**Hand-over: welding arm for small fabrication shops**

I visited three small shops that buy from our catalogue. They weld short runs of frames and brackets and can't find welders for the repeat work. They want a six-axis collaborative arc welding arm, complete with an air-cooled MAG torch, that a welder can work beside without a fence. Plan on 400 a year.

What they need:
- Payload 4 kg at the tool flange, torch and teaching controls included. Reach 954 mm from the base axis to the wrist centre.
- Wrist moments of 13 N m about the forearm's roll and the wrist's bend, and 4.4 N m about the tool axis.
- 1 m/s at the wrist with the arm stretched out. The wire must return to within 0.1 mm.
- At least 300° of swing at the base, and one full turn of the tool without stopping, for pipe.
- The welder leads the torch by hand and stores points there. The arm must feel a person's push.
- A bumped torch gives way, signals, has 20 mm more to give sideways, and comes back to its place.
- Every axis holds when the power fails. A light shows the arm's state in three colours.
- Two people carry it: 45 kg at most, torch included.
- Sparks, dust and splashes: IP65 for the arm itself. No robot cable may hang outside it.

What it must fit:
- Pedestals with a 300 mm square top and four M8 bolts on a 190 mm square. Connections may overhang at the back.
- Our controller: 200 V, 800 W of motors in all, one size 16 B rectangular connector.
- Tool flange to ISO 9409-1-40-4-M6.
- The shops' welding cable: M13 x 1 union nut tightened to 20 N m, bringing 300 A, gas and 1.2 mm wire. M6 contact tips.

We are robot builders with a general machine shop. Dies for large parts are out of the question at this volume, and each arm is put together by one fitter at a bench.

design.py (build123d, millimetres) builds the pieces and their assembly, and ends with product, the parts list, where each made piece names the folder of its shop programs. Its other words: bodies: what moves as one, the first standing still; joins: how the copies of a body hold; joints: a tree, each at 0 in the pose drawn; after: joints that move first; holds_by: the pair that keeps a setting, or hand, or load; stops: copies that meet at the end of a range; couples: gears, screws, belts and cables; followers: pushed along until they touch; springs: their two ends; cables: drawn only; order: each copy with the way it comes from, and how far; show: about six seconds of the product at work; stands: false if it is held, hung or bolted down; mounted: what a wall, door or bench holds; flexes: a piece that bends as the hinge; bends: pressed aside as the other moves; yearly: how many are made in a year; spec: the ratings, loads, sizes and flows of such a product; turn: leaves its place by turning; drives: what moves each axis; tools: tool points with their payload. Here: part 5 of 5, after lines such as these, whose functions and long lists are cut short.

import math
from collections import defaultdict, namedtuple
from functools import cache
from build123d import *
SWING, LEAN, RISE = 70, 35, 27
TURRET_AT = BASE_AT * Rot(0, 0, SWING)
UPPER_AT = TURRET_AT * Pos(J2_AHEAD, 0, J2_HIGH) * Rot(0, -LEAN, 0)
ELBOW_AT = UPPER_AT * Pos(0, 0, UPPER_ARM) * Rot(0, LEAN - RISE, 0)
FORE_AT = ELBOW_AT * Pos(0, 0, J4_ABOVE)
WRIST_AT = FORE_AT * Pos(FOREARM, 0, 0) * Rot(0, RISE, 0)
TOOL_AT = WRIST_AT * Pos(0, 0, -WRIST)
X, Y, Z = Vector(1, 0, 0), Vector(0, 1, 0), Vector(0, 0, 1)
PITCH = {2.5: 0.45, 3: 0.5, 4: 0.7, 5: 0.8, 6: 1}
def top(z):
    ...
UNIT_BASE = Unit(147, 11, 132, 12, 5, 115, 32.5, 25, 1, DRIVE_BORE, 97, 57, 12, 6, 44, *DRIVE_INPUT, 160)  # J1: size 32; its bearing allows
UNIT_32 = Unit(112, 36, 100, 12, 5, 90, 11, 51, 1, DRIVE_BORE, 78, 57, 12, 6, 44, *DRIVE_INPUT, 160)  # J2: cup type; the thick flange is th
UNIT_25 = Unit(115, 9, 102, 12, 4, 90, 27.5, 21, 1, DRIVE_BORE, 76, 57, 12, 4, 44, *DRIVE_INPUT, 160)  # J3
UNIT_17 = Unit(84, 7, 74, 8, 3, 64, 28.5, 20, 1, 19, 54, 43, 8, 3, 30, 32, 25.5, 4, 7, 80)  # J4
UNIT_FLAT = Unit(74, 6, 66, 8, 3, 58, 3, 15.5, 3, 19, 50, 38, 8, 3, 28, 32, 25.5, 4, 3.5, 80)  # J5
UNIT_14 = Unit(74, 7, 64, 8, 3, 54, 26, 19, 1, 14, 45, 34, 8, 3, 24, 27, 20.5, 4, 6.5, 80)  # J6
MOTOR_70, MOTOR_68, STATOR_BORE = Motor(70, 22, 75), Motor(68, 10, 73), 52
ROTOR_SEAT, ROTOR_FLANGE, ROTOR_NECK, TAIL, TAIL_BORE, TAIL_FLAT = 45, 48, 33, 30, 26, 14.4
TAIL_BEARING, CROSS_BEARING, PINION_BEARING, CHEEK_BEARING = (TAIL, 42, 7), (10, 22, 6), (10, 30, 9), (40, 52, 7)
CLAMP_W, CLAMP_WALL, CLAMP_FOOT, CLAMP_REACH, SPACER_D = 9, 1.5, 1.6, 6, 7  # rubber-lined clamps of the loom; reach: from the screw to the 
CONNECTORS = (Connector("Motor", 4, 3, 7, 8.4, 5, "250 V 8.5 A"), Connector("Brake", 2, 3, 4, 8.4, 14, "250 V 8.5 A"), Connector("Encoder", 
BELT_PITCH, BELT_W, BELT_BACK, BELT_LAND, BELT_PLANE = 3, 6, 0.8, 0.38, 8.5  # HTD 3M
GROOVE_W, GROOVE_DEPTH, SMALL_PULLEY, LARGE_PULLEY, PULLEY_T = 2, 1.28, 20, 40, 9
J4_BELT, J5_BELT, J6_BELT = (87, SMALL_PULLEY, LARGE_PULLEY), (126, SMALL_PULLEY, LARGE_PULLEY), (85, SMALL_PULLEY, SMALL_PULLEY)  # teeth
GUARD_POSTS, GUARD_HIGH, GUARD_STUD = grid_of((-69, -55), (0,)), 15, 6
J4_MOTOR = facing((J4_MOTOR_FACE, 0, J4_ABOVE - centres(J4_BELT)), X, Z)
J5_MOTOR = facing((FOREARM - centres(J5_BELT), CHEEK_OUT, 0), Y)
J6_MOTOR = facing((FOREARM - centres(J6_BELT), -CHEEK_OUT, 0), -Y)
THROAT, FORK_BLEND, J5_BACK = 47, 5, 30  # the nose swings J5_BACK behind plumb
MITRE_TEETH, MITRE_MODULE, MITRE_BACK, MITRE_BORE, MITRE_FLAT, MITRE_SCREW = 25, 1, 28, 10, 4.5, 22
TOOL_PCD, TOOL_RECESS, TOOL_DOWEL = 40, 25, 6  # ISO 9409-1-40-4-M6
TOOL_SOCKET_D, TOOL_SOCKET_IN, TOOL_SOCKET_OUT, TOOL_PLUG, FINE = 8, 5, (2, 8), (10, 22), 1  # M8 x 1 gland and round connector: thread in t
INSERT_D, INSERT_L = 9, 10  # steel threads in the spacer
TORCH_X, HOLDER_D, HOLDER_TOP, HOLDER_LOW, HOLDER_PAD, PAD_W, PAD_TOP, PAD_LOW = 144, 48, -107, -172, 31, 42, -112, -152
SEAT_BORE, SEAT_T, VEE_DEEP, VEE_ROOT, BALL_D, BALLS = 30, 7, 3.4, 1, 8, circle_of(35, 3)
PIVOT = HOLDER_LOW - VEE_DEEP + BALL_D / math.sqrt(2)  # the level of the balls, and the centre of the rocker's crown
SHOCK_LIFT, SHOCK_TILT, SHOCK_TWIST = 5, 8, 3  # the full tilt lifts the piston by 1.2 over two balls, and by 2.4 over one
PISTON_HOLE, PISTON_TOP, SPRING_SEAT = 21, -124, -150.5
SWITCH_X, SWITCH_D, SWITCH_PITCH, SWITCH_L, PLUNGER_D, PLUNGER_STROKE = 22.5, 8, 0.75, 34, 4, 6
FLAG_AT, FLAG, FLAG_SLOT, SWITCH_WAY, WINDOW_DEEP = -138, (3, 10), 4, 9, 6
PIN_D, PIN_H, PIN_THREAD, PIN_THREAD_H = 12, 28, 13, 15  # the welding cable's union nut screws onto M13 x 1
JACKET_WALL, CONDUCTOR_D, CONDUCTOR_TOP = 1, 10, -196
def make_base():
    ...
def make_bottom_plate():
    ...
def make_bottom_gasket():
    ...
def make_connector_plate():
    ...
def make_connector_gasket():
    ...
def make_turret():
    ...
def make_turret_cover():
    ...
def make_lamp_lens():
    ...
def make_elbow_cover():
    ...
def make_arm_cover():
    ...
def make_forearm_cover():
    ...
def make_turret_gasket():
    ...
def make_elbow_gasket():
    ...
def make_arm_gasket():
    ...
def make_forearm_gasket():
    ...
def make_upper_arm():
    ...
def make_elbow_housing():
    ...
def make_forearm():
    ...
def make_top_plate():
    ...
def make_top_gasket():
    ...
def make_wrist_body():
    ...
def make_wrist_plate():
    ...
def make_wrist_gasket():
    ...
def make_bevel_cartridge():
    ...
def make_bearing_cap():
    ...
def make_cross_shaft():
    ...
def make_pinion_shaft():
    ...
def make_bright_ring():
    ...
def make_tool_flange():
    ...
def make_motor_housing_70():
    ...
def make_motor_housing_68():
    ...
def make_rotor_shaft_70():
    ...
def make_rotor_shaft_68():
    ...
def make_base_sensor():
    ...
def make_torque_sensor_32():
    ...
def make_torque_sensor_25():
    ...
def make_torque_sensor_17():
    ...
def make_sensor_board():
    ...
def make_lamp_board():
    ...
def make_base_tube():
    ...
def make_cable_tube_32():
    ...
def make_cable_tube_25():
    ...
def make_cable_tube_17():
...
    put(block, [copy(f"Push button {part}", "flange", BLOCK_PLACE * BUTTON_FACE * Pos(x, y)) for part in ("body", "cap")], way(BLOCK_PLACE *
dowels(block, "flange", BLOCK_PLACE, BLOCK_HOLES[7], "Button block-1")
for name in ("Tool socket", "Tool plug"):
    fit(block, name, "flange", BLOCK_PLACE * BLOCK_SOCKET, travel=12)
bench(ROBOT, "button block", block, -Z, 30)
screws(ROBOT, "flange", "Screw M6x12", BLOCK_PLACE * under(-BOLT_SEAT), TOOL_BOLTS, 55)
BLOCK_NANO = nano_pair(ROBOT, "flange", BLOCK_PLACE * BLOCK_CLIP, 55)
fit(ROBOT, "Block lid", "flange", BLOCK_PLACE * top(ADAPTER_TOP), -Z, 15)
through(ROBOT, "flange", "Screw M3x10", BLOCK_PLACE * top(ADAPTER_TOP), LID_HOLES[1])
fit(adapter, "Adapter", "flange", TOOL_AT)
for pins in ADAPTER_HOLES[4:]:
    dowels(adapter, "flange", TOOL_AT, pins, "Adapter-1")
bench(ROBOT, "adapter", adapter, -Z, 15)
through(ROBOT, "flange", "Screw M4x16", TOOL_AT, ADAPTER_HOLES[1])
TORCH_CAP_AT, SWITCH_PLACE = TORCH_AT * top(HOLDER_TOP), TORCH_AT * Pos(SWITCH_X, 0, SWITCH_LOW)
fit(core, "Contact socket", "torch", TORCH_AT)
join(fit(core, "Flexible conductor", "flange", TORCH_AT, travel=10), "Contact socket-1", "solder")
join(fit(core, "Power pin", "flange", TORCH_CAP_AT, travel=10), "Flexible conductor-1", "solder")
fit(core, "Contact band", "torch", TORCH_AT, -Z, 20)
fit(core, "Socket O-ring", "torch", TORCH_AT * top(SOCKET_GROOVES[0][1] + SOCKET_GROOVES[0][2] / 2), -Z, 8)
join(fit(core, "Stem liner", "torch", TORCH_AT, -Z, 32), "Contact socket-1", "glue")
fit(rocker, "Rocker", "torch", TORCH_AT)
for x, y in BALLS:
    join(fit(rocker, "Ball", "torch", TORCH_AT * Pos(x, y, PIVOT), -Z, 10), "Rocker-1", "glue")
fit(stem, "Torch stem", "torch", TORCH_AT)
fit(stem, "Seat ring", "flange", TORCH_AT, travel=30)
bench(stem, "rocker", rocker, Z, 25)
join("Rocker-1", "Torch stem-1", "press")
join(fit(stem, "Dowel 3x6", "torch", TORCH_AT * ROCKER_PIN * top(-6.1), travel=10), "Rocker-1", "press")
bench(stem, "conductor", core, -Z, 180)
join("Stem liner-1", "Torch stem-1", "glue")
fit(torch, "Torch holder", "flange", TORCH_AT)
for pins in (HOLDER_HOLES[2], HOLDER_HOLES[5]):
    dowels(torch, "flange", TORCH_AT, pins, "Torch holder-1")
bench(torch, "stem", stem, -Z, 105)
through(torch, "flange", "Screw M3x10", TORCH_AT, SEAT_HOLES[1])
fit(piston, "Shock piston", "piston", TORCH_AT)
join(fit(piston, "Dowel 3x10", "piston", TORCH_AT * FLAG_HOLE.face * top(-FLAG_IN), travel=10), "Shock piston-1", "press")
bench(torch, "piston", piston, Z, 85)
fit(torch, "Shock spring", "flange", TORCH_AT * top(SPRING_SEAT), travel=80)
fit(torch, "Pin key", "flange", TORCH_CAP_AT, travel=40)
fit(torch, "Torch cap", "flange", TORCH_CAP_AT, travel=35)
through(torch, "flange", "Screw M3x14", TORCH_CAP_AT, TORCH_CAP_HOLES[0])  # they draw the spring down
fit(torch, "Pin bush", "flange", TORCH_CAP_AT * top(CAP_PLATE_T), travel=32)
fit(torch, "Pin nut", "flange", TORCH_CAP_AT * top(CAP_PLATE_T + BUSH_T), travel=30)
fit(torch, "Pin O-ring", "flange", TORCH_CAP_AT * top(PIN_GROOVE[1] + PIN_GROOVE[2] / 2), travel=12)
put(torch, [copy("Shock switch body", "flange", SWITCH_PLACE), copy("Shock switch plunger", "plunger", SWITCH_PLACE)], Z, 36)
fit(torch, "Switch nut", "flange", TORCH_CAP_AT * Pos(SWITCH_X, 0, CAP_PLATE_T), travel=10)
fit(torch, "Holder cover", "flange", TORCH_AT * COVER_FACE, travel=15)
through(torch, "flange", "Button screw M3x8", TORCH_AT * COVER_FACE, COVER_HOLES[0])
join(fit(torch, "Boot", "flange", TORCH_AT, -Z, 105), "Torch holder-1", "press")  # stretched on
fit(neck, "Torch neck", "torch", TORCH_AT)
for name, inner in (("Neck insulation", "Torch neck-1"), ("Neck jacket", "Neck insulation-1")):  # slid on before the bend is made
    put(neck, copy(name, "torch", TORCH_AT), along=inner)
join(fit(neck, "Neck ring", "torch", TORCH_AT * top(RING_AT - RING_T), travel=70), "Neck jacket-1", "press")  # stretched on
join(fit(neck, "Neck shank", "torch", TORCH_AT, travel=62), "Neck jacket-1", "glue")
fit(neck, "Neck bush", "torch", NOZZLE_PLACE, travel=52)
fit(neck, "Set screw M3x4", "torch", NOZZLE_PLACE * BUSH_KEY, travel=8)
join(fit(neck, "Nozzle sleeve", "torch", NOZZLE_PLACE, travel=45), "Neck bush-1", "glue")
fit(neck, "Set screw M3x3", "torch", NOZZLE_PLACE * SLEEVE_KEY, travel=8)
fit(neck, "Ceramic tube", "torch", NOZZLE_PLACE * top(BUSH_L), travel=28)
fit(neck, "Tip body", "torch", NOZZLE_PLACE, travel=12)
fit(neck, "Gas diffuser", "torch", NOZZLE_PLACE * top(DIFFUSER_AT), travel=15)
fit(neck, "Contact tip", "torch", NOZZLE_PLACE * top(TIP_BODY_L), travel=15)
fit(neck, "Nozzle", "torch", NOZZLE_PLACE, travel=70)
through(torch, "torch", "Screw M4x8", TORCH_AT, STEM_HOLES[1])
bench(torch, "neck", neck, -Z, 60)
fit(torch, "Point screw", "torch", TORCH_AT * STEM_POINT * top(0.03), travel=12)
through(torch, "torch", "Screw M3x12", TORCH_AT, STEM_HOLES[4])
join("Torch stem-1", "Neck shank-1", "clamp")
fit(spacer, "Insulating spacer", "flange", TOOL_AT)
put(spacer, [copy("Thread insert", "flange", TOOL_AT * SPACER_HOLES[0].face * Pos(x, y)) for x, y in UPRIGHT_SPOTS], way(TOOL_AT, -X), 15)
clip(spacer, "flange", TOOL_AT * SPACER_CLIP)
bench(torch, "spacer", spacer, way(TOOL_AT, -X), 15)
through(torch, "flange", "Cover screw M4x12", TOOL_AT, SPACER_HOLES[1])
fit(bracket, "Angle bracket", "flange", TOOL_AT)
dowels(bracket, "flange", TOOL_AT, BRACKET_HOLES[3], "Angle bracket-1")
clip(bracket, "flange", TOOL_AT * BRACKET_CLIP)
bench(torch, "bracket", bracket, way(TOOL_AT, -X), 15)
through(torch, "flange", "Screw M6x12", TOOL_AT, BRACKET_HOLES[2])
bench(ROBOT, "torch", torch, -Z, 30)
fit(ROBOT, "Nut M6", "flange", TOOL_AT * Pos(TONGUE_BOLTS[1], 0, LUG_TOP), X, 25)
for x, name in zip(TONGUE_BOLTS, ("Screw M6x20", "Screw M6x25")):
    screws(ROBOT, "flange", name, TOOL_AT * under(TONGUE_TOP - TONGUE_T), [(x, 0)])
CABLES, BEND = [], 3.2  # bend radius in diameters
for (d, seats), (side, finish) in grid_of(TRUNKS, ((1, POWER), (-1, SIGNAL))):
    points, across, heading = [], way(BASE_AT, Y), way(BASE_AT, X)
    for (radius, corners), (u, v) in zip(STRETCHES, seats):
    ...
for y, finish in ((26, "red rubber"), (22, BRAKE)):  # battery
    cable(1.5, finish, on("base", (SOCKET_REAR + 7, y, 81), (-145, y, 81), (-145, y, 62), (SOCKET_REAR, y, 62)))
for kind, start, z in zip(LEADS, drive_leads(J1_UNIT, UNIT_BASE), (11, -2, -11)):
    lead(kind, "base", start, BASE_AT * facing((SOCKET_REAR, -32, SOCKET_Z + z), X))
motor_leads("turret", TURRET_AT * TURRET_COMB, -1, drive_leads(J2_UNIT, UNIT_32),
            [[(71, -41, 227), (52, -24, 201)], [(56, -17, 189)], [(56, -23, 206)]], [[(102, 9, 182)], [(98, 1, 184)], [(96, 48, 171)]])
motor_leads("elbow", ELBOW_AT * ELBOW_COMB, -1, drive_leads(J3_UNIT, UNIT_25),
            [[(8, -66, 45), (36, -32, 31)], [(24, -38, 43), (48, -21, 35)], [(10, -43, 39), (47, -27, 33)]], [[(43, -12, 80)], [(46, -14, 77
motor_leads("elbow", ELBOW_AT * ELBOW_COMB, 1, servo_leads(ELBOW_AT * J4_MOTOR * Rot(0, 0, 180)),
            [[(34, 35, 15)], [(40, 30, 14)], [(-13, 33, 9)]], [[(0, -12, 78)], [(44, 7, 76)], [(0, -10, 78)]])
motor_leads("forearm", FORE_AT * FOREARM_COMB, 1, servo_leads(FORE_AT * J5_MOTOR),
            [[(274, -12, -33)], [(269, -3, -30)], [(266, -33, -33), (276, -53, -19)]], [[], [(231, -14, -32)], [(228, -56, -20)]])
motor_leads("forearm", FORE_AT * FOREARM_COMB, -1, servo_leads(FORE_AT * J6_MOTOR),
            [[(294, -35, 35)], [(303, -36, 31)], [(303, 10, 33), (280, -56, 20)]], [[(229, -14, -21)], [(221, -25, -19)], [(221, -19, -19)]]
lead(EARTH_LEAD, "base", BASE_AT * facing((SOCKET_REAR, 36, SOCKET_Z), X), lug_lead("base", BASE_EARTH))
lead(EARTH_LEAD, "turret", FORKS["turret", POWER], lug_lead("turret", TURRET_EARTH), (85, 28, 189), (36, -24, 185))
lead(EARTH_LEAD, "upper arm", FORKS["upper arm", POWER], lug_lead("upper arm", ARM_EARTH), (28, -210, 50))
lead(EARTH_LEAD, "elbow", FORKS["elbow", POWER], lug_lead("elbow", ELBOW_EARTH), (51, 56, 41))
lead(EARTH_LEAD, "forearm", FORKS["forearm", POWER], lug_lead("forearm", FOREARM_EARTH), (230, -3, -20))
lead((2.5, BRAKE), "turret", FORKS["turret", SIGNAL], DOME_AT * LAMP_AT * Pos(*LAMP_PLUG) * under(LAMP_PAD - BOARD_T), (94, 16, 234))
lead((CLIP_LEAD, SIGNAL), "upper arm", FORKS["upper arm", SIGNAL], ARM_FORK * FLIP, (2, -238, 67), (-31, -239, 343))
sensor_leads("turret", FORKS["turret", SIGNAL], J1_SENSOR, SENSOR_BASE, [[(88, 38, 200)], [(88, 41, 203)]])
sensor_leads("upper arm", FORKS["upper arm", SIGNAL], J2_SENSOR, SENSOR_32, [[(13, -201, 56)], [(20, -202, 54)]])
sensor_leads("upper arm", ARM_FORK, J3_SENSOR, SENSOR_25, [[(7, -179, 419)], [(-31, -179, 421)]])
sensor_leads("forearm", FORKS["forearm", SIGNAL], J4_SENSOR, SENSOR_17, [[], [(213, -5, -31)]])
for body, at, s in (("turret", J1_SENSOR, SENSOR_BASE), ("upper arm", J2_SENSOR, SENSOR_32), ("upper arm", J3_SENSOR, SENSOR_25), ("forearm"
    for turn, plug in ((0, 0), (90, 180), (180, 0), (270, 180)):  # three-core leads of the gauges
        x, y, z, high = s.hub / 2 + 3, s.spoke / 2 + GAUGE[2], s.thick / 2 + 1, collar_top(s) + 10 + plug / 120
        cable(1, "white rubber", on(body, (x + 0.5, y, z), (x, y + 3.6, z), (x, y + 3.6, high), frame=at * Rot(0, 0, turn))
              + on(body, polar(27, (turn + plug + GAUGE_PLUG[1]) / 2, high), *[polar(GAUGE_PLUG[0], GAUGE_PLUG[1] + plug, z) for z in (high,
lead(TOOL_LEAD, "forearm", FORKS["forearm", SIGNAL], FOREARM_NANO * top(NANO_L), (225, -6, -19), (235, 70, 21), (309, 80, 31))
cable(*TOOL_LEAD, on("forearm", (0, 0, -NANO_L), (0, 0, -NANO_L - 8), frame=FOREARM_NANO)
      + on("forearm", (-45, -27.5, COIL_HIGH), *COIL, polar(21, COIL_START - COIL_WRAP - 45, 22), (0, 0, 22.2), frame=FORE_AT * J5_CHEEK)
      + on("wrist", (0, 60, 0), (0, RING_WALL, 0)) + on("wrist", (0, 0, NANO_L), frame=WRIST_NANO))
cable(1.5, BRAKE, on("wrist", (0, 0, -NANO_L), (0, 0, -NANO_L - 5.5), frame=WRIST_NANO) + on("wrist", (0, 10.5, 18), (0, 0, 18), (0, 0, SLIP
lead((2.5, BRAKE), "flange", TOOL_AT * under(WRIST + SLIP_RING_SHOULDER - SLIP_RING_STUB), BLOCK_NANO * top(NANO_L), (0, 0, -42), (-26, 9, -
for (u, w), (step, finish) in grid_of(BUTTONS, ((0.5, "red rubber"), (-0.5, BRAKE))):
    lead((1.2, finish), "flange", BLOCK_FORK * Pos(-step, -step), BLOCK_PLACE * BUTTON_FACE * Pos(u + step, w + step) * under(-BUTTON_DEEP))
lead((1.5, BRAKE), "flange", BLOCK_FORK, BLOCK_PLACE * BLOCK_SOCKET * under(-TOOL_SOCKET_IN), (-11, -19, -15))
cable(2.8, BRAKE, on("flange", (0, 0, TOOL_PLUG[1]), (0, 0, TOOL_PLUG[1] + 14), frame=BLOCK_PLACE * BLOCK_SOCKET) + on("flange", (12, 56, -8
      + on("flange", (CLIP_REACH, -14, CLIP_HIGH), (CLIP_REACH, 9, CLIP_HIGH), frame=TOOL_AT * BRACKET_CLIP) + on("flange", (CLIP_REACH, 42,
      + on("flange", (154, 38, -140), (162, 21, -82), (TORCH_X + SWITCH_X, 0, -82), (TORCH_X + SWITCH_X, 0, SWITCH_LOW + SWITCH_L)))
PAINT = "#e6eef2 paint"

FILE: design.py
MADE = {
    ("aluminium A356", PAINT): ("Base", "Turret", "Turret cover", "Upper arm", "Arm cover", "Elbow housing", "Elbow cover", "Forearm", "Forearm cover", "Wrist body"),  # the foundry ages them to T6
    ("aluminium 5052-H32", PAINT): ("Connector plate", "Top plate", "Wrist plate"),
    ("steel DC01", "zinc steel"): ("Bottom plate", "Motor plate", "Comb strip"),
    ("rubber NBR", "black rubber"): ("Connector gasket", "Turret gasket", "Arm gasket", "Elbow gasket", "Forearm gasket", "Boot"),
    ("foam", "black foam"): ("Bottom gasket", "Top gasket", "Wrist gasket"),
    ("aluminium 6061-T6", "aluminium"): ("Motor housing 70", "Motor housing 68", "Bevel cartridge", "Bearing cap", "Large pulley", "Adapter", "Torch holder", "Holder cover"),
    ("aluminium 6061-T6", "#26232e paint"): ("Button block", "Block lid"),
    ("aluminium 7075-T6", "#101214 paint"): ("Angle bracket",),
    ("alloy steel 42CrMo4", "steel"): ("Base sensor", "Torque sensor 32", "Torque sensor 25", "Torque sensor 17", "Seat ring"),
    ("steel C45", "steel"): ("Rotor shaft 70", "Rotor shaft 68", "Cross shaft", "Pinion shaft", "Shock piston", "Rocker"),
    ("steel C45", "nickel"): ("Bright ring", "Tool flange"),
    ("stainless steel 304", "stainless steel"): ("Lead tube J5", "Lead tube J6", "Neck jacket", "Neck shank"),
    ("phenolic laminate", "black plastic"): ("Insulating spacer", "Pin bush", "Pin key", "Stem liner", "Slip ring holder", "Base tube", "Cable tube 32", "Cable tube 25", "Cable tube 17"),
    ("brass C360", "brass"): ("Power pin", "Contact socket", "Nozzle sleeve", "Tip body"),
    ("brass C260", "brass"): ("Torch cap",),
    ("brass C360", "nickel"): ("Torch stem",),
    ("copper", "copper"): ("Torch neck",),
    ("copper", "nickel"): ("Nozzle",),
    ("PPS-GF40", "white plastic"): ("Neck bush",),  # good for 240 C
    ("silicone", "#f2f2f2 rubber"): ("Neck ring",),
    ("spring steel", "black steel"): ("Shock spring",),
    ("acetal (POM)", "black plastic"): ("Socket comb",),
    ("PC", "clear"): ("Lamp lens",),
    ("FR4", "green"): ("Sensor board", "Lamp board"),
    ("aluminium 5052-H32", "aluminium"): ("Belt guard",),
}
PIECES = {name: {"folder": name.lower().replace(" ", "_"), "material": material, "finish": finish} for (material, finish), names in MADE.items() for name in names}


def thread(male, d, pitch, start, end):
    return {"male": male, "d": d, "pitch": pitch, "from": xyz(start), "to": xyz(end)}


def tapped(*sets):
    return [thread(False, h.d, PITCH[h.d], (h.face * Pos(x, y)).position, (h.face * Pos(x, y, -h.depth)).position) for h in sets for x, y in h.spots]


def buy(name, sold_as, material, finish, grams, threads=(), **more):
    PIECES[name] = {"bought": sold_as, "material": material, "finish": finish, "grams": grams, **({"threads": threads} if threads else {}), **more}


for name, male, d, frame, low, high in (("Torch neck", True, CONDUCTOR_D, NECK_FRONT, BODY_AT - 2, CONDUCTOR_END), ("Tip body", False, CONDUCTOR_D, Pos(), BODY_AT, RELIEF_AT),
                                        *[(name, name != "Nozzle", NOZZLE_THREAD, Pos(), NOZZLE_AT, NOZZLE_AT + NOZZLE_GRIP) for name in ("Nozzle sleeve", "Nozzle")]):
    PIECES[name]["threads"] = [thread(male, d, FINE, (frame * top(low)).position, (frame * top(high)).position)]
for kind, standard, finish in (("Screw", "ISO4762", "black steel"), ("Cover screw", "ISO4762", "stainless steel"), ("Button screw", "ISO7380", "stainless steel"), ("Earth screw", "ISO7380", "brass"),
                               ("Set screw", "ISO4026", "black steel"), ("Nut", "ISO4032", "zinc steel")):
    PIECES.update({name: {"bought": f"{standard} {name.split()[-1]}", "finish": finish} for name in PLACES if name.startswith(kind + " M")})
PIECES.update({name: {"bought": f"ISO2338 {name.split()[-1]}"} for name in PLACES if name.startswith("Dowel ")})
PIECES.update({"Flange dowel": {"bought": "ISO2338 6x14"}, "Pin O-ring": {"bought": "ORING 9.5x1.5"}, "Socket O-ring": {"bought": "ORING 10x1.5"}, "Ball": {"bought": f"BALL {BALL_D}"}})
for name, number in (("Cross", 6900), ("Pinion", 6200)):
    PIECES.update({f"{name} bearing {race} ring": {"bought": f"BEARING {number}"} for race in ("inner", "outer")})
for name, sold_as, masses in (("Cheek", "6808-2RS, 40 x 52 x 7, sealed, 3.4 kN", (13, 19)), ("Tail", "6806-ZZ, 30 x 42 x 7, shielded, 3.5 kN", (9, 15))):
    for race, grams in zip(("inner", "outer"), masses):
        buy(f"{name} bearing {race} ring", f"thin section bearing {sold_as}", "bearing steel", "ground steel", grams)
buy("Wave washer", "wave spring washer for a 42 mm bearing, 41.6 x 35 x 0.5, 75 N at 2 mm, 3.2 high when free", "spring steel", "black steel", 1.6, flexible=True)
# The reducers are standard gear sets in housings that their supplier makes to order, and the two axial seals are moulded to order.
for name, u, kind, rated, masses in (("Base reducer", UNIT_BASE, "hollow unit 32", 137, (3060, 900, 400)), ("Reducer 32", UNIT_32, "high-torque cup unit 32", 178, (2030, 900, 215)),
                                     ("Reducer 25", UNIT_25, "high-torque hollow unit 25", 87, (1430, 420, 250)), ("Reducer 17", UNIT_17, "hollow unit 17", 22, (680, 200, 120)),
                                     ("Flat reducer", UNIT_FLAT, "flat hollow unit 17", 16, (220, 150, 50)), ("Reducer 14", UNIT_14, "hollow unit 14", 7.8, (480, 140, 75))):
    for part, grams, taps in zip(("housing", "output", "input"), masses, unit_taps(u)):
        buy(f"{name} {part}", f"strain wave reducer with crossed roller bearing, {kind}, {u.ratio} to 1, {rated} N m, bore {u.bore}", "alloy steel", "grey steel" if part == "housing" else "bright steel", grams, tapped(*taps))
for m, rating, masses in ((MOTOR_70, "1.5 N m, 400 W", (270, 85, 75)), (MOTOR_68, "0.65 N m, 125 W", (110, 60, 35))):
    for part, material, finish, grams in zip(("stator", "windings", "rotor"), ("laminated silicon steel", "copper, potted", "steel ring with neodymium magnets"), ("steel", "copper", "nickel"), masses):
        buy(f"Motor {m.od} {part}", f"frameless AC servo motor {m.od} x {m.stack}, bore {ROTOR_SEAT}, 200 V, {rating}", material, finish, grams)
buy("Brake body", "hollow spring-applied brake 1.6 N m, 24 V 7 W, bore 30, 62 x 13", "mild steel S235", "zinc steel", 175, tapped(BRAKE_TAPS))
buy("Brake disc", "hollow spring-applied brake 1.6 N m, 24 V 7 W, bore 30, 62 x 13", "steel hub with linings", "black linings", 15)
for part, grams in (("reader", 16), ("ring", 10)):
    buy(f"Encoder {part}", "hollow magnetic encoder, absolute 19 bit, multi-turn, 5 V, bore 30", "aluminium", "black plastic", grams)
for part, finish, grams in (("case", "black paint", 510), ("shaft", "bright steel", 35)):
    buy(f"Servo motor {part}", "AC servo motor 40 mm flange, 200 V 50 W, 0.16 N m, with 24 V brake and 17 bit absolute encoder, shaft cut to 19", "steel", finish, grams)
buy("Small pulley", f"timing pulley HTD 3M, {SMALL_PULLEY} teeth, 6 mm belt, bore 8", "aluminium 6061", "aluminium", 8, tapped(PULLEY_TAP))
for joint, belt in (("J4", J4_BELT), ("J5", J5_BELT), ("J6", J6_BELT)):
    buy(f"{joint} belt", f"timing belt round-tooth 3 mm, 6 wide, endless, {belt[0] * BELT_PITCH} long, {belt[0]} teeth", "rubber", "black rubber", belt[0] // 25, flexible=True)
buy("Mitre gear", f"mitre gear module 1, {MITRE_TEETH} teeth, bore 10, hardened and lapped", "case-hardened steel", "black steel", 33, tapped(MITRE_TAP))
buy("Face seal", "axial lip seal 112 x 120 x 4, NBR, greased", "rubber", "black rubber", 3)
buy("Base seal", "axial lip seal 200 x 209 x 3, NBR, greased", "rubber", "black rubber", 5)
buy("Flange seal", "rotary shaft seal 50 x 58 x 4, type G, NBR", "rubber", "black rubber", 5)
buy("End cap", "sealing end cap 50 x 7, NBR on a steel cup", "rubber", "#e6eef2 rubber", 17)
buy("Bulkhead socket", "rectangular bulkhead connector size 16 B, 107 contacts and earth, 250 V 10 A, IP65 on its own gasket", "aluminium", "grey paint", 190)
buy("Encoder battery", "lithium battery 3.6 V 2.4 Ah with fuse and blocking diode, in a plug-in holder", "pa6", "black plastic", 28)
for c in CONNECTORS:
    for half in ("socket", "plug"):
        buy(f"{c.name} {half}", f"wire-to-wire crimp connector pair, {c.ways} ways in two rows, {c.pitch} mm pitch, keyed and latched, {c.rating}", "pa6", "black plastic", 0.8)
for part, grams in (("body", 6), ("rotor", 2)):
    buy(f"Slip ring {part}", "capsule slip ring 12.5 x 19.5 with a mounting ear and leads, 6 ways, 24 V 2 A, gold contacts", "pa6", "black plastic", grams)
for half in ("plug", "socket"):
    buy(f"Lead {half}", "nano circular connector pair, 6 poles, 3.1 across, keyed, potted on its leads, 24 V 1 A", "pa6", "black plastic", 0.2)
buy("Tool socket", "round panel connector M8, 6 poles, 24 V 1.5 A, IP67", "brass", "nickel", 4, [thread(True, TOOL_SOCKET_D, FINE, (0, 0, a), (0, 0, b)) for a, b in ((0, -TOOL_SOCKET_IN), TOOL_SOCKET_OUT)])
buy("Tool plug", "round cable connector M8, 6 poles, keyed, with screw ring, IP67", "pa6", "black plastic", 4, [thread(False, TOOL_SOCKET_D, FINE, (0, 0, TOOL_SOCKET_OUT[0] + 1), (0, 0, TOOL_SOCKET_OUT[1]))])
buy("Lead clip", "cable clip for a 3 mm lead and an M3 screw", "pa6", "black plastic", 0.2)
buy("Cable gland", "miniature cable gland M8 x 1 for leads of 2.5 to 4 mm, IP68", "brass", "nickel", 5, [thread(True, TOOL_SOCKET_D, FINE, (0, 0, 0), (0, 0, -TOOL_SOCKET_IN))])
buy("Earth lug", "insulated earth lug for an M4 screw and 0.75 mm2 wire", "copper, tinned", "tin", 0.6)

buy("Strain gauge", "foil strain gauge, half bridge, two grids in line, 350 ohm, matched to steel, 7 x 3", "polyimide", "amber plastic", 0.01)
buy("Cable guide", "stand-off snap-in cable guide 19 mm, M4 stud", "pa6", "black plastic", 3, [thread(True, 4, PITCH[4], (0, 0, 0), (0, 0, -8))])
for d in sorted(set(CLAMP_D.values())):
    buy(f"Cable clamp {d}", f"P-clip {d} mm, band {CLAMP_W} wide, rubber-lined steel, M4", "steel", "zinc steel", d / 4)
for length in (30, 45, 60):
    buy(f"Clamp spacer {length}", f"round spacer M4 x {length}, plain, outside {SPACER_D}", "steel", "zinc steel", round(0.19 * length, 1))
buy("Guard spacer", f"hexagon spacer M3 x {GUARD_HIGH}, 5.5 across flats, with a stud of {GUARD_STUD} at each end", "steel", "zinc steel", 3.6,
    [thread(True, 3, PITCH[3], (0, 0, a), (0, 0, b)) for a, b in ((0, -GUARD_STUD), (GUARD_HIGH, GUARD_HIGH + GUARD_STUD))])
buy("Push button body", "short metal push button 16 mm, momentary, 24 V 1 A, IP65", "stainless steel 304", "stainless steel", 10, [thread(True, 16, 1, (0, 0, 0), (0, 0, -BUTTON_DEEP))])
buy("Push button cap", "short metal push button 16 mm, momentary, 24 V 1 A, IP65", "stainless steel 304", "stainless steel", 2)
for part, grams in (("body", 9), ("plunger", 1)):
    buy(f"Shock switch {part}", "precision plunger switch M8 x 0.75, stroke 6, 1 N, repeats to 0.01, 24 V, normally closed, IP65", "stainless steel 303", "stainless steel", grams,
        [thread(True, SWITCH_D, SWITCH_PITCH, (0, 0, 0), (0, 0, SWITCH_L - 3))] * (part == "body"))
buy("Switch nut", "thin lock nut M8 x 0.75, 10 across flats", "brass", "nickel", 0.8, [thread(False, SWITCH_D, SWITCH_PITCH, (0, 0, 0), (0, 0, 2.5))])
buy("Pin nut", f"thin lock nut M{PIN_THREAD} x 1, 16 across flats", "brass", "brass", 2.5, [thread(False, PIN_THREAD, FINE, (0, 0, 0), (0, 0, 3))])
buy("Point screw", "set screw with cone point ISO 4027 M5 x 8", "alloy steel", "black steel", 0.8, [thread(True, 5, PITCH[5], (0, 0, 0), (0, 0, -6.1))])
buy("Thread insert", "threaded insert M6, M9 x 1 outside, 10 long", "steel", "zinc steel", 2.5, [thread(True, INSERT_D, FINE, (0, 0, 0), (0, 0, -INSERT_L)), thread(False, 6, PITCH[6], (0, 0, 0), (0, 0, -INSERT_L))])
buy("Flexible conductor", "flexible welding conductor 35 mm2, copper braid on a gas-tight bellows hose, bore 6, insulated, with solder ends", "copper braid on a hose", "black rubber", 32)
buy("Contact band", "louvred contact band for a 10 mm pin, 10 wide, 350 A", "beryllium copper, silvered", "silver", 0.5, flexible=True)
buy("Neck insulation", "glass braid and silicone insulating sleeve 10 x 1.4, 250 C, 4 kV", "silicone", "white rubber", 12)
buy("Ceramic tube", "ceramic insulating tube 12.2 x 10.2 x 15, 1000 C", "alumina ceramic", "white ceramic", 2)
buy("Gas diffuser", "ceramic gas diffuser 15 x 9 x 7, 8 holes", "alumina ceramic", "white ceramic", 2.3)
buy("Contact tip", "contact tip M6 x 28 for 1.2 mm wire", "copper", "copper", 8, [thread(True, 6, PITCH[6], (0, 0, 0), (0, 0, -7))])


def hinge(name, on, moves, frame, local=Z, travel=None, posed=0):
    return {"name": name, "type": "hinge", "on": on, "moves": moves, "at": xyz(frame.position), "axis": xyz(way(frame, local)), **({"range": [v - posed for v in travel]} if travel else {})}


def on_torch(z):
    return xyz((TORCH_AT * top(z)).position)


def drive(joint, rated, peak, speed, **more):
    return {"joint": joint, "by": MOTOR_PARTS[joint], "rated": rated, "peak": peak, "speed": speed, "brake": True, **more}


def pose(seconds, *angles, **how):
    return {"move": {f"J{n}": angle for n, angle in enumerate(angles, 1)}, "seconds": seconds, **how}


def geared(joint, follows, unit):
    return {"follows": follows, "drive": joint, "ratio": -unit.ratio, "between": [UNIT_PARTS[joint][2], UNIT_PARTS[joint][1]], "unit": True}


def belted(joint, driven):
    return {"follows": f"{joint} rotor", "drive": driven, "between": BELTS[joint][:2], "belt": BELTS[joint][2]}


if __name__ == "__main__":
    assembly = Compound(children=[
        *[place * piece for piece in [make_base()] for place in PLACES["Base"]],  # Base
        *[place * piece for piece in [make_turret()] for place in PLACES["Turret"]],  # Turret
        *[place * piece for piece in [make_turret_cover()] for place in PLACES["Turret cover"]],  # Turret cover
        *[place * piece for piece in [make_upper_arm()] for place in PLACES["Upper arm"]],  # Upper arm
        *[place * piece for piece in [make_arm_cover()] for place in PLACES["Arm cover"]],  # Arm cover
        *[place * piece for piece in [make_elbow_housing()] for place in PLACES["Elbow housing"]],  # Elbow housing
        *[place * piece for piece in [make_elbow_cover()] for place in PLACES["Elbow cover"]],  # Elbow cover
        *[place * piece for piece in [make_forearm()] for place in PLACES["Forearm"]],  # Forearm
        *[place * piece for piece in [make_forearm_cover()] for place in PLACES["Forearm cover"]],  # Forearm cover
        *[place * piece for piece in [make_wrist_body()] for place in PLACES["Wrist body"]],  # Wrist body
        *[place * piece for piece in [make_connector_plate()] for place in PLACES["Connector plate"]],  # Connector plate
        *[place * piece for piece in [make_top_plate()] for place in PLACES["Top plate"]],  # Top plate
        *[place * piece for piece in [make_wrist_plate()] for place in PLACES["Wrist plate"]],  # Wrist plate
        *[place * piece for piece in [make_bottom_plate()] for place in PLACES["Bottom plate"]],  # Bottom plate
        *[place * piece for piece in [make_motor_plate()] for place in PLACES["Motor plate"]],  # Motor plate
        *[place * piece for piece in [make_belt_guard()] for place in PLACES["Belt guard"]],  # Belt guard
        *[place * piece for piece in [make_comb_strip()] for place in PLACES["Comb strip"]],  # Comb strip
        *[place * piece for piece in [make_socket_comb()] for place in PLACES["Socket comb"]],  # Socket comb
        *[place * piece for piece in [make_connector_gasket()] for place in PLACES["Connector gasket"]],  # Connector gasket
        *[place * piece for piece in [make_turret_gasket()] for place in PLACES["Turret gasket"]],  # Turret gasket
        *[place * piece for piece in [make_arm_gasket()] for place in PLACES["Arm gasket"]],  # Arm gasket
        *[place * piece for piece in [make_elbow_gasket()] for place in PLACES["Elbow gasket"]],  # Elbow gasket
        *[place * piece for piece in [make_forearm_gasket()] for place in PLACES["Forearm gasket"]],  # Forearm gasket
        *[place * piece for piece in [make_boot()] for place in PLACES["Boot"]],  # Boot
        *[place * piece for piece in [make_bottom_gasket()] for place in PLACES["Bottom gasket"]],  # Bottom gasket
        *[place * piece for piece in [make_top_gasket()] for place in PLACES["Top gasket"]],  # Top gasket
        *[place * piece for piece in [make_wrist_gasket()] for place in PLACES["Wrist gasket"]],  # Wrist gasket
        *[place * piece for piece in [make_motor_housing_70()] for place in PLACES["Motor housing 70"]],  # Motor housing 70
        *[place * piece for piece in [make_motor_housing_68()] for place in PLACES["Motor housing 68"]],  # Motor housing 68
        *[place * piece for piece in [make_bevel_cartridge()] for place in PLACES["Bevel cartridge"]],  # Bevel cartridge
        *[place * piece for piece in [make_bearing_cap()] for place in PLACES["Bearing cap"]],  # Bearing cap
        *[place * piece for piece in [make_large_pulley()] for place in PLACES["Large pulley"]],  # Large pulley
        *[place * piece for piece in [make_adapter()] for place in PLACES["Adapter"]],  # Adapter
        *[place * piece for piece in [make_torch_holder()] for place in PLACES["Torch holder"]],  # Torch holder
        *[place * piece for piece in [make_holder_cover()] for place in PLACES["Holder cover"]],  # Holder cover
        *[place * piece for piece in [make_slip_ring_holder()] for place in PLACES["Slip ring holder"]],  # Slip ring holder
        *[place * piece for piece in [make_button_block()] for place in PLACES["Button block"]],  # Button block
        *[place * piece for piece in [make_block_lid()] for place in PLACES["Block lid"]],  # Block lid
        *[place * piece for piece in [make_angle_bracket()] for place in PLACES["Angle bracket"]],  # Angle bracket
        *[place * piece for piece in [make_base_sensor()] for place in PLACES["Base sensor"]],  # Base sensor
        *[place * piece for piece in [make_torque_sensor_32()] for place in PLACES["Torque sensor 32"]],  # Torque sensor 32
        *[place * piece for piece in [make_torque_sensor_25()] for place in PLACES["Torque sensor 25"]],  # Torque sensor 25
        *[place * piece for piece in [make_torque_sensor_17()] for place in PLACES["Torque sensor 17"]],  # Torque sensor 17
        *[place * piece for piece in [make_seat_ring()] for place in PLACES["Seat ring"]],  # Seat ring
        *[place * piece for piece in [make_rotor_shaft_70()] for place in PLACES["Rotor shaft 70"]],  # Rotor shaft 70
        *[place * piece for piece in [make_rotor_shaft_68()] for place in PLACES["Rotor shaft 68"]],  # Rotor shaft 68
        *[place * piece for piece in [make_cross_shaft()] for place in PLACES["Cross shaft"]],  # Cross shaft
        *[place * piece for piece in [make_pinion_shaft()] for place in PLACES["Pinion shaft"]],  # Pinion shaft
        *[place * piece for piece in [make_shock_piston()] for place in PLACES["Shock piston"]],  # Shock piston
        *[place * piece for piece in [make_bright_ring()] for place in PLACES["Bright ring"]],  # Bright ring
        *[place * piece for piece in [make_tool_flange()] for place in PLACES["Tool flange"]],  # Tool flange
        *[place * piece for piece in [make_lead_tube_j5()] for place in PLACES["Lead tube J5"]],  # Lead tube J5
        *[place * piece for piece in [make_lead_tube_j6()] for place in PLACES["Lead tube J6"]],  # Lead tube J6
        *[place * piece for piece in [make_neck_jacket()] for place in PLACES["Neck jacket"]],  # Neck jacket
        *[place * piece for piece in [make_neck_shank()] for place in PLACES["Neck shank"]],  # Neck shank
        *[place * piece for piece in [make_insulating_spacer()] for place in PLACES["Insulating spacer"]],  # Insulating spacer
        *[place * piece for piece in [make_rocker()] for place in PLACES["Rocker"]],  # Rocker
        *[place * piece for piece in [make_pin_bush()] for place in PLACES["Pin bush"]],  # Pin bush
        *[place * piece for piece in [make_pin_key()] for place in PLACES["Pin key"]],  # Pin key
        *[place * piece for piece in [make_stem_liner()] for place in PLACES["Stem liner"]],  # Stem liner
        *[place * piece for piece in [make_base_tube()] for place in PLACES["Base tube"]],  # Base tube
        *[place * piece for piece in [make_cable_tube_32()] for place in PLACES["Cable tube 32"]],  # Cable tube 32
        *[place * piece for piece in [make_cable_tube_25()] for place in PLACES["Cable tube 25"]],  # Cable tube 25
        *[place * piece for piece in [make_cable_tube_17()] for place in PLACES["Cable tube 17"]],  # Cable tube 17
        *[place * piece for piece in [make_power_pin()] for place in PLACES["Power pin"]],  # Power pin
        *[place * piece for piece in [make_contact_socket()] for place in PLACES["Contact socket"]],  # Contact socket
        *[place * piece for piece in [make_nozzle_sleeve()] for place in PLACES["Nozzle sleeve"]],  # Nozzle sleeve
        *[place * piece for piece in [make_tip_body()] for place in PLACES["Tip body"]],  # Tip body
        *[place * piece for piece in [make_torch_cap()] for place in PLACES["Torch cap"]],  # Torch cap
        *[place * piece for piece in [make_torch_stem()] for place in PLACES["Torch stem"]],  # Torch stem
        *[place * piece for piece in [make_torch_neck()] for place in PLACES["Torch neck"]],  # Torch neck
        *[place * piece for piece in [make_nozzle()] for place in PLACES["Nozzle"]],  # Nozzle
        *[place * piece for piece in [make_neck_bush()] for place in PLACES["Neck bush"]],  # Neck bush
        *[place * piece for piece in [make_neck_ring()] for place in PLACES["Neck ring"]],  # Neck ring
        *[place * piece for piece in [make_shock_spring()] for place in PLACES["Shock spring"]],  # Shock spring
        *[place * piece for piece in [make_lamp_lens()] for place in PLACES["Lamp lens"]],  # Lamp lens
        *[place * piece for piece in [make_sensor_board()] for place in PLACES["Sensor board"]],  # Sensor board
        *[place * piece for piece in [make_lamp_board()] for place in PLACES["Lamp board"]],  # Lamp board
        *[place * piece for piece in [make_cap_screw(3, 8)] for place in PLACES["Screw M3x8"]],  # Screw M3x8
        *[place * piece for piece in [make_cap_screw(4, 12)] for place in PLACES["Screw M4x12"]],  # Screw M4x12
        *[place * piece for piece in [make_cap_screw(3, 20)] for place in PLACES["Screw M3x20"]],  # Screw M3x20
        *[place * piece for piece in [make_cap_screw(2.5, 12)] for place in PLACES["Screw M2.5x12"]],  # Screw M2.5x12
        *[place * piece for piece in [make_cap_screw(4, 16)] for place in PLACES["Screw M4x16"]],  # Screw M4x16
        *[place * piece for piece in [make_cap_screw(5, 12)] for place in PLACES["Screw M5x12"]],  # Screw M5x12
        *[place * piece for piece in [make_cap_screw(4, 20)] for place in PLACES["Screw M4x20"]],  # Screw M4x20
        *[place * piece for piece in [make_cap_screw(4, 10)] for place in PLACES["Screw M4x10"]],  # Screw M4x10
        *[place * piece for piece in [make_cap_screw(3, 10)] for place in PLACES["Screw M3x10"]],  # Screw M3x10
        *[place * piece for piece in [make_cap_screw(3, 12)] for place in PLACES["Screw M3x12"]],  # Screw M3x12
        *[place * piece for piece in [make_cap_screw(3, 35)] for place in PLACES["Screw M3x35"]],  # Screw M3x35
        *[place * piece for piece in [make_cap_screw(4, 8)] for place in PLACES["Screw M4x8"]],  # Screw M4x8
        *[place * piece for piece in [make_cap_screw(4, 14)] for place in PLACES["Screw M4x14"]],  # Screw M4x14
        *[place * piece for piece in [make_cap_screw(4, 40)] for place in PLACES["Screw M4x40"]],  # Screw M4x40
        *[place * piece for piece in [make_cap_screw(4, 60)] for place in PLACES["Screw M4x60"]],  # Screw M4x60
        *[place * piece for piece in [make_cap_screw(4, 70)] for place in PLACES["Screw M4x70"]],  # Screw M4x70
        *[place * piece for piece in [make_cap_screw(6, 12)] for place in PLACES["Screw M6x12"]],  # Screw M6x12
        *[place * piece for piece in [make_cap_screw(3, 14)] for place in PLACES["Screw M3x14"]],  # Screw M3x14
        *[place * piece for piece in [make_cap_screw(6, 20)] for place in PLACES["Screw M6x20"]],  # Screw M6x20
        *[place * piece for piece in [make_cap_screw(6, 25)] for place in PLACES["Screw M6x25"]],  # Screw M6x25
        *[place * piece for piece in [make_cap_screw(6, 16)] for place in PLACES["Screw M6x16"]],  # Screw M6x16
        *[place * piece for piece in [make_cap_screw(5, 20)] for place in PLACES["Screw M5x20"]],  # Screw M5x20
        *[place * piece for piece in [make_cap_screw(5, 45)] for place in PLACES["Screw M5x45"]],  # Screw M5x45
        *[place * piece for piece in [make_cap_screw(2.5, 6)] for place in PLACES["Screw M2.5x6"]],  # Screw M2.5x6
        *[place * piece for piece in [make_cap_screw(4, 12)] for place in PLACES["Cover screw M4x12"]],  # Cover screw M4x12
        *[place * piece for piece in [make_cap_screw(4, 10)] for place in PLACES["Cover screw M4x10"]],  # Cover screw M4x10
        *[place * piece for piece in [make_button_screw(3, 6)] for place in PLACES["Button screw M3x6"]],  # Button screw M3x6
        *[place * piece for piece in [make_button_screw(4, 8)] for place in PLACES["Button screw M4x8"]],  # Button screw M4x8
        *[place * piece for piece in [make_button_screw(3, 8)] for place in PLACES["Button screw M3x8"]],  # Button screw M3x8
        *[place * piece for piece in [make_button_screw(4, 8)] for place in PLACES["Earth screw M4x8"]],  # Earth screw M4x8
        *[place * piece for piece in [make_set_screw(3, 4)] for place in PLACES["Set screw M3x4"]],  # Set screw M3x4
        *[place * piece for piece in [make_set_screw(4, 5)] for place in PLACES["Set screw M4x5"]],  # Set screw M4x5
        *[place * piece for piece in [make_set_screw(3, 3)] for place in PLACES["Set screw M3x3"]],  # Set screw M3x3
        *[place * piece for piece in [make_point_screw(5, 8)] for place in PLACES["Point screw"]],  # Point screw
        *[place * piece for piece in [make_thread_insert()] for place in PLACES["Thread insert"]],  # Thread insert
        *[place * piece for piece in [make_nut(PIN_THREAD, 16, 3)] for place in PLACES["Pin nut"]],  # Pin nut
        *[place * piece for piece in [make_nut(6, 10, 5.2)] for place in PLACES["Nut M6"]],  # Nut M6
        *[place * piece for piece in [make_nut(3, 5.5, 2.4)] for place in PLACES["Nut M3"]],  # Nut M3
        *[place * piece for piece in [make_dowel(TOOL_DOWEL, 14)] for place in PLACES["Flange dowel"]],  # Flange dowel
        *[place * piece for piece in [make_dowel(3, 6)] for place in PLACES["Dowel 3x6"]],  # Dowel 3x6
        *[place * piece for piece in [make_dowel(3, 8)] for place in PLACES["Dowel 3x8"]],  # Dowel 3x8
        *[place * piece for piece in [make_dowel(*FLAG)] for place in PLACES["Dowel 3x10"]],  # Dowel 3x10
        *[place * piece for piece in [make_dowel(4, 10)] for place in PLACES["Dowel 4x10"]],  # Dowel 4x10
        *[place * piece for piece in [make_dowel(5, 12)] for place in PLACES["Dowel 5x12"]],  # Dowel 5x12
        *[place * piece for piece in [make_ball()] for place in PLACES["Ball"]],  # Ball
        *[place * piece for piece in [make_wave_washer()] for place in PLACES["Wave washer"]],  # Wave washer
        *[place * piece for piece in [make_o_ring(9.5)] for place in PLACES["Pin O-ring"]],  # Pin O-ring
        *[place * piece for piece in [make_o_ring(10)] for place in PLACES["Socket O-ring"]],  # Socket O-ring
        *[place * piece for piece in [make_race(TAIL_BEARING, outer=False)] for place in PLACES["Tail bearing inner ring"]],  # Tail bearing inner ring
        *[place * piece for piece in [make_race(TAIL_BEARING, outer=True)] for place in PLACES["Tail bearing outer ring"]],  # Tail bearing outer ring
        *[place * piece for piece in [make_race(CROSS_BEARING, outer=False)] for place in PLACES["Cross bearing inner ring"]],  # Cross bearing inner ring
        *[place * piece for piece in [make_race(CROSS_BEARING, outer=True)] for place in PLACES["Cross bearing outer ring"]],  # Cross bearing outer ring
        *[place * piece for piece in [make_race(PINION_BEARING, outer=False)] for place in PLACES["Pinion bearing inner ring"]],  # Pinion bearing inner ring
        *[place * piece for piece in [make_race(PINION_BEARING, outer=True)] for place in PLACES["Pinion bearing outer ring"]],  # Pinion bearing outer ring
        *[place * piece for piece in [make_race(CHEEK_BEARING, outer=False)] for place in PLACES["Cheek bearing inner ring"]],  # Cheek bearing inner ring
        *[place * piece for piece in [make_race(CHEEK_BEARING, outer=True)] for place in PLACES["Cheek bearing outer ring"]],  # Cheek bearing outer ring
        *[place * piece for piece in [make_reducer_housing(UNIT_BASE)] for place in PLACES["Base reducer housing"]],  # Base reducer housing
        *[place * piece for piece in [make_reducer_output(UNIT_BASE)] for place in PLACES["Base reducer output"]],  # Base reducer output
        *[place * piece for piece in [make_reducer_input(UNIT_BASE)] for place in PLACES["Base reducer input"]],  # Base reducer input
        *[place * piece for piece in [make_reducer_housing(UNIT_32)] for place in PLACES["Reducer 32 housing"]],  # Reducer 32 housing
        *[place * piece for piece in [make_reducer_output(UNIT_32)] for place in PLACES["Reducer 32 output"]],  # Reducer 32 output
        *[place * piece for piece in [make_reducer_input(UNIT_32)] for place in PLACES["Reducer 32 input"]],  # Reducer 32 input
        *[place * piece for piece in [make_reducer_housing(UNIT_25)] for place in PLACES["Reducer 25 housing"]],  # Reducer 25 housing
        *[place * piece for piece in [make_reducer_output(UNIT_25)] for place in PLACES["Reducer 25 output"]],  # Reducer 25 output
        *[place * piece for piece in [make_reducer_input(UNIT_25)] for place in PLACES["Reducer 25 input"]],  # Reducer 25 input
        *[place * piece for piece in [make_reducer_housing(UNIT_17)] for place in PLACES["Reducer 17 housing"]],  # Reducer 17 housing
        *[place * piece for piece in [make_reducer_output(UNIT_17)] for place in PLACES["Reducer 17 output"]],  # Reducer 17 output
        *[place * piece for piece in [make_reducer_input(UNIT_17)] for place in PLACES["Reducer 17 input"]],  # Reducer 17 input
        *[place * piece for piece in [make_reducer_housing(UNIT_FLAT)] for place in PLACES["Flat reducer housing"]],  # Flat reducer housing
        *[place * piece for piece in [make_reducer_output(UNIT_FLAT)] for place in PLACES["Flat reducer output"]],  # Flat reducer output
        *[place * piece for piece in [make_reducer_input(UNIT_FLAT)] for place in PLACES["Flat reducer input"]],  # Flat reducer input

        *[place * piece for piece in [make_reducer_housing(UNIT_14)] for place in PLACES["Reducer 14 housing"]],  # Reducer 14 housing
        *[place * piece for piece in [make_reducer_output(UNIT_14)] for place in PLACES["Reducer 14 output"]],  # Reducer 14 output
        *[place * piece for piece in [make_reducer_input(UNIT_14)] for place in PLACES["Reducer 14 input"]],  # Reducer 14 input
        *[place * piece for piece in [make_stator(MOTOR_70)] for place in PLACES["Motor 70 stator"]],  # Motor 70 stator
        *[place * piece for piece in [make_windings(MOTOR_70)] for place in PLACES["Motor 70 windings"]],  # Motor 70 windings
        *[place * piece for piece in [make_motor_rotor(MOTOR_70)] for place in PLACES["Motor 70 rotor"]],  # Motor 70 rotor
        *[place * piece for piece in [make_stator(MOTOR_68)] for place in PLACES["Motor 68 stator"]],  # Motor 68 stator
        *[place * piece for piece in [make_windings(MOTOR_68)] for place in PLACES["Motor 68 windings"]],  # Motor 68 windings
        *[place * piece for piece in [make_motor_rotor(MOTOR_68)] for place in PLACES["Motor 68 rotor"]],  # Motor 68 rotor
        *[place * piece for piece in [make_brake_body()] for place in PLACES["Brake body"]],  # Brake body
        *[place * piece for piece in [make_brake_disc()] for place in PLACES["Brake disc"]],  # Brake disc
        *[place * piece for piece in [make_encoder_reader()] for place in PLACES["Encoder reader"]],  # Encoder reader
        *[place * piece for piece in [make_encoder_ring()] for place in PLACES["Encoder ring"]],  # Encoder ring
        *[place * piece for piece in [make_servo_case()] for place in PLACES["Servo motor case"]],  # Servo motor case
        *[place * piece for piece in [make_servo_shaft()] for place in PLACES["Servo motor shaft"]],  # Servo motor shaft
        *[place * piece for piece in [make_small_pulley()] for place in PLACES["Small pulley"]],  # Small pulley
        *[place * piece for piece in [make_belt(J4_BELT)] for place in PLACES["J4 belt"]],  # J4 belt
        *[place * piece for piece in [make_belt(J5_BELT)] for place in PLACES["J5 belt"]],  # J5 belt
        *[place * piece for piece in [make_belt(J6_BELT)] for place in PLACES["J6 belt"]],  # J6 belt
        *[place * piece for piece in [make_mitre_gear()] for place in PLACES["Mitre gear"]],  # Mitre gear
        *[place * piece for piece in [make_face_seal()] for place in PLACES["Face seal"]],  # Face seal
        *[place * piece for piece in [make_base_seal()] for place in PLACES["Base seal"]],  # Base seal
        *[place * piece for piece in [make_shaft_seal()] for place in PLACES["Flange seal"]],  # Flange seal
        *[place * piece for piece in [make_end_cap()] for place in PLACES["End cap"]],  # End cap
        *[place * piece for piece in [make_bulkhead_socket()] for place in PLACES["Bulkhead socket"]],  # Bulkhead socket
        *[place * piece for piece in [make_battery()] for place in PLACES["Encoder battery"]],  # Encoder battery
        *[place * piece for piece in [make_loom_socket(CONNECTORS[0])] for place in PLACES["Motor socket"]],  # Motor socket
        *[place * piece for piece in [make_loom_plug(CONNECTORS[0])] for place in PLACES["Motor plug"]],  # Motor plug
        *[place * piece for piece in [make_loom_socket(CONNECTORS[1])] for place in PLACES["Brake socket"]],  # Brake socket
        *[place * piece for piece in [make_loom_plug(CONNECTORS[1])] for place in PLACES["Brake plug"]],  # Brake plug
        *[place * piece for piece in [make_loom_socket(CONNECTORS[2])] for place in PLACES["Encoder socket"]],  # Encoder socket
        *[place * piece for piece in [make_loom_plug(CONNECTORS[2])] for place in PLACES["Encoder plug"]],  # Encoder plug
        *[place * piece for piece in [make_slip_ring_body()] for place in PLACES["Slip ring body"]],  # Slip ring body
        *[place * piece for piece in [make_slip_ring_rotor()] for place in PLACES["Slip ring rotor"]],  # Slip ring rotor
        *[place * piece for piece in [make_tool_socket()] for place in PLACES["Tool socket"]],  # Tool socket
        *[place * piece for piece in [make_tool_plug()] for place in PLACES["Tool plug"]],  # Tool plug
        *[place * piece for piece in [make_lead_plug()] for place in PLACES["Lead plug"]],  # Lead plug
        *[place * piece for piece in [make_lead_socket()] for place in PLACES["Lead socket"]],  # Lead socket
        *[place * piece for piece in [make_lead_clip()] for place in PLACES["Lead clip"]],  # Lead clip
        *[place * piece for piece in [make_cable_gland()] for place in PLACES["Cable gland"]],  # Cable gland
        *[place * piece for piece in [make_ring_terminal()] for place in PLACES["Earth lug"]],  # Earth lug
        *[place * piece for piece in [make_strain_gauge()] for place in PLACES["Strain gauge"]],  # Strain gauge
        *[place * piece for piece in [make_cable_guide()] for place in PLACES["Cable guide"]],  # Cable guide
        *[place * piece for piece in [make_cable_clamp(16)] for place in PLACES["Cable clamp 16"]],  # Cable clamp 16
        *[place * piece for piece in [make_cable_clamp(14)] for place in PLACES["Cable clamp 14"]],  # Cable clamp 14
        *[place * piece for piece in [make_cable_clamp(11)] for place in PLACES["Cable clamp 11"]],  # Cable clamp 11
        *[place * piece for piece in [make_spacer(30)] for place in PLACES["Clamp spacer 30"]],  # Clamp spacer 30
        *[place * piece for piece in [make_spacer(45)] for place in PLACES["Clamp spacer 45"]],  # Clamp spacer 45
        *[place * piece for piece in [make_spacer(60)] for place in PLACES["Clamp spacer 60"]],  # Clamp spacer 60
        *[place * piece for piece in [make_guard_spacer()] for place in PLACES["Guard spacer"]],  # Guard spacer
        *[place * piece for piece in [make_button_body()] for place in PLACES["Push button body"]],  # Push button body
        *[place * piece for piece in [make_button_cap()] for place in PLACES["Push button cap"]],  # Push button cap
        *[place * piece for piece in [make_switch_body()] for place in PLACES["Shock switch body"]],  # Shock switch body
        *[place * piece for piece in [make_switch_plunger()] for place in PLACES["Shock switch plunger"]],  # Shock switch plunger
        *[place * piece for piece in [make_nut(SWITCH_D, 10, 2.5)] for place in PLACES["Switch nut"]],  # Switch nut
        *[place * piece for piece in [make_flexible_conductor()] for place in PLACES["Flexible conductor"]],  # Flexible conductor
        *[place * piece for piece in [make_contact_band()] for place in PLACES["Contact band"]],  # Contact band
        *[place * piece for piece in [make_neck_insulation()] for place in PLACES["Neck insulation"]],  # Neck insulation
        *[place * piece for piece in [make_ceramic_tube()] for place in PLACES["Ceramic tube"]],  # Ceramic tube
        *[place * piece for piece in [make_gas_diffuser()] for place in PLACES["Gas diffuser"]],  # Gas diffuser
        *[place * piece for piece in [make_contact_tip()] for place in PLACES["Contact tip"]],  # Contact tip
    ])

product = {
    "name": "Six-axis collaborative arc welding arm with MAG torch",
    "yearly": 400,
    "pieces": PIECES,
    "bodies": dict(BODIES),
    "joins": JOINS,
    "joints": [
        hinge("J1", "base", "turret", TURRET_AT, Z, (-170, 170), SWING),
        hinge("J2", "turret", "upper arm", UPPER_AT, Y, (-90, 155), -LEAN),
        hinge("J3", "upper arm", "elbow", ELBOW_AT, -Y, (-155, 180), RISE - LEAN),
        hinge("J4", "elbow", "forearm", FORE_AT, X, (-170, 170)),
        hinge("J5", "forearm", "wrist", WRIST_AT, -Y, (-J5_BACK, 180 + J5_BACK), -RISE),
        hinge("J6", "wrist", "flange", J6_UNIT, Z, (-360, 360)),
        hinge("J1 rotor", "base", "J1 rotor", J1_UNIT),
        hinge("J2 rotor", "turret", "J2 rotor", J2_UNIT),
        hinge("J3 rotor", "elbow", "J3 rotor", J3_UNIT),
        hinge("J4 input", "elbow", "J4 input", J4_UNIT),
        hinge("J4 rotor", "elbow", "J4 rotor", ELBOW_AT * J4_MOTOR),
        hinge("J5 input", "forearm", "J5 input", J5_PULLEY),
        hinge("J5 rotor", "forearm", "J5 rotor", FORE_AT * J5_MOTOR),
        hinge("J6 input", "wrist", "J6 input", J6_UNIT),
        hinge("cross shaft", "wrist", "cross shaft", CROSS),
        hinge("J6 rotor", "forearm", "J6 rotor", FORE_AT * J6_MOTOR),
        # The crown swivels in the piston's cone; whichever way the torch gives, a ball climbs or stands in its vee and lifts the piston, by a quarter to a half of its travel at full tilt.
        {"name": "piston", "type": "slide", "on": "flange", "moves": "piston", "at": on_torch(PISTON_LOW), "axis": xyz(Z), "range": [0, SHOCK_LIFT]},
        {"name": "shock", "type": "ball", "on": "piston", "moves": "torch", "at": on_torch(PIVOT), "axis": xyz(Z),
         "range": {"tilt": [-SHOCK_TILT, SHOCK_TILT], "lean": [-SHOCK_TILT, SHOCK_TILT], "turn": [-SHOCK_TWIST, SHOCK_TWIST]},
         "after": {"piston": SHOCK_LIFT / 2}, "holds_by": ["Ball-1", "Seat ring-1"], "flexes": "Flexible conductor-1"},
        {"name": "plunger", "type": "slide", "on": "flange", "moves": "plunger", "at": xyz(SWITCH_PLACE.position), "axis": xyz(Z), "range": [0, PLUNGER_STROKE]},
    ],
    "stops": [{"joint": "piston", "at": 0, "between": ["Ball-1", "Seat ring-1"]}, {"joint": "piston", "at": SHOCK_LIFT, "between": ["Torch stem-1", "Seat ring-1"]},
              {"joint": "plunger", "at": 0, "between": ["Shock switch plunger-1", "Dowel 3x10-1"]}, {"joint": "plunger", "at": PLUNGER_STROKE, "between": ["Shock switch plunger-1", "Shock switch body-1"]}],
    "followers": [{"joint": "plunger", "between": ["Shock switch plunger-1", "Dowel 3x10-1"], "toward": -1}],
    "springs": [{"copy": "Shock spring-1", "from": ["piston", on_torch(SPRING_SEAT)], "to": ["flange", on_torch(SPRING_TOP)]}],
    "bends": [["Boot-1", "Torch stem-1"]],
    "couples": [
        geared("J1", "J1 rotor", UNIT_BASE), geared("J2", "J2 rotor", UNIT_32), geared("J3", "J3 rotor", UNIT_25),
        geared("J4", "J4 input", UNIT_17), belted("J4", "J4 input"),
        geared("J5", "J5 input", UNIT_FLAT), belted("J5", "J5 input"),
        # When J5 swings, the controller also turns the J6 motor by the same angle, so that the flange keeps its place on the wrist
        geared("J6", "J6 input", UNIT_14), {"follows": "cross shaft", "drive": "J6 input", "ratio": -1, "between": MITRES[::-1]}, belted("J6", "cross shaft"),
    ],
    # Motor torque x ratio x 0.65 to 0.7, and no more than the reducer bears.
    "drives": [drive("J1", 72, 215, 90), drive("J2", 168, 480, 95), drive("J3", 72, 215, 90), drive("J4", 16, 43, 120), drive("J5", 16, 35, 120), drive("J6", 7.8, 23, 220, **{"with": "J5"})],

    "tools": [{"on": "Tool flange-1", "at": xyz(TOOL_AT.position), "payload_kg": 4}],  # block, bracket and torch are part of the 4 kg, and are counted here on top of it
    # Supply, from the controller cabinet through the bulkhead socket:
    #   200 V three-phase PWM from six servo amplifiers: J2 2.6 A (8 A peak), J1 and J3 1.1 A (3.3 A), J4 to J6 0.6 A (1.8 A); cores of 0.5 mm2 for J2 and 0.25 mm2 for the others
    #   24 V, 2.5 A: six brakes of 0.3 A, each from the brake output of its amplifier; lamp 0.06 A from three outputs; buttons and shock switch to four inputs
    #   5 V, 1 A: six encoders on their amplifiers' serial inputs, and, on two rails of their own, the two channels of four sensor boards, each read against its own reference by one processor of the safety board
    #   3.6 V: the fused battery, which keeps the encoders' turn counts
    #   The stop buttons on cabinet and pendant open both channels of the stop circuit, which cuts the amplifiers and the brake rail.
    # J1 is wired straight from the socket. One loom of loose high-flex cores in braided sleeves runs on, with no connector between the joints:
    #   to the turret, for J2, one sensor and the lamp: a power trunk of 6 cores and a signal trunk of 20 cores of 0.08 mm2, each 5 across
    #   to the elbow, for J3 and J4, with the arm's two sensors branching off on the way: 11 and 30 cores, each 6 across
    #   to the forearm, for J5, J6, one sensor and the tool lead: 11 and 26 cores, each 6 across
    # It is threaded from the base, plug by plug: the largest is 7 x 10.6, and the tubes' bores are 22, and 15 in J4. Every link clamps it, untwisted at the joint's zero.
    # Free length from clamp to clamp: J1 477, J2 434, J3 595 and J4 476 at the least, so no joint twists it by more than 360 degrees a metre.
    # Earth: the socket's earth contact bonds the connector plate and a lug in the base; the power trunk carries it on to lugs in turret, upper arm, elbow and forearm. Beyond J5 there is only 24 V.
    # Welding current, wire and gas come by the welding cable, which screws onto the power pin and is left out; its union nut pulls on the cap, not on the shock sensor, and the key with the bush, and the spacer, each keep the current from the arm.
    "cables": CABLES,
    "order": ORDER + ROBOT,
    "show": [pose(1.3, -85, 42, 14, -15, 42, -11), pose(0.4, -85, 41, -2, -17, 56, -7, light=True),
             *[pose(0.7, *angles, steady=True) for angles in ((-69, 38, -5, -20, 52, 10), (-52, 42, -1, -21, 46, 26), (-39, 52, 11, -21, 39, 38))],
             pose(1.4, -10, 10, 15, 0, 125, 180), pose(1.1, 0, 0, 0, 0, 0, 0)],
    "stands": False,
    "mounted": ["Base-1"],
    "spec": {"grams": 39200, "volts": 200, "watts": 800, "ip": 65, "mates": [["Tool flange-1", "PCD 40"], ["Base-1", "holes 190"]],
             "flows": [{"of": "shielding gas", "bar": 0.2, "in": on_torch(HOLDER_TOP + PIN_H), "out": xyz((NOZZLE_PLACE * Pos(4.5, 0, NOZZLE_END - 2)).position), "bore": 1.5}],
             "loads": [{"joint": "J4", "newton_metres": 13}, {"joint": "J5", "newton_metres": 13}, {"joint": "J6", "newton_metres": 4.4}]},
}
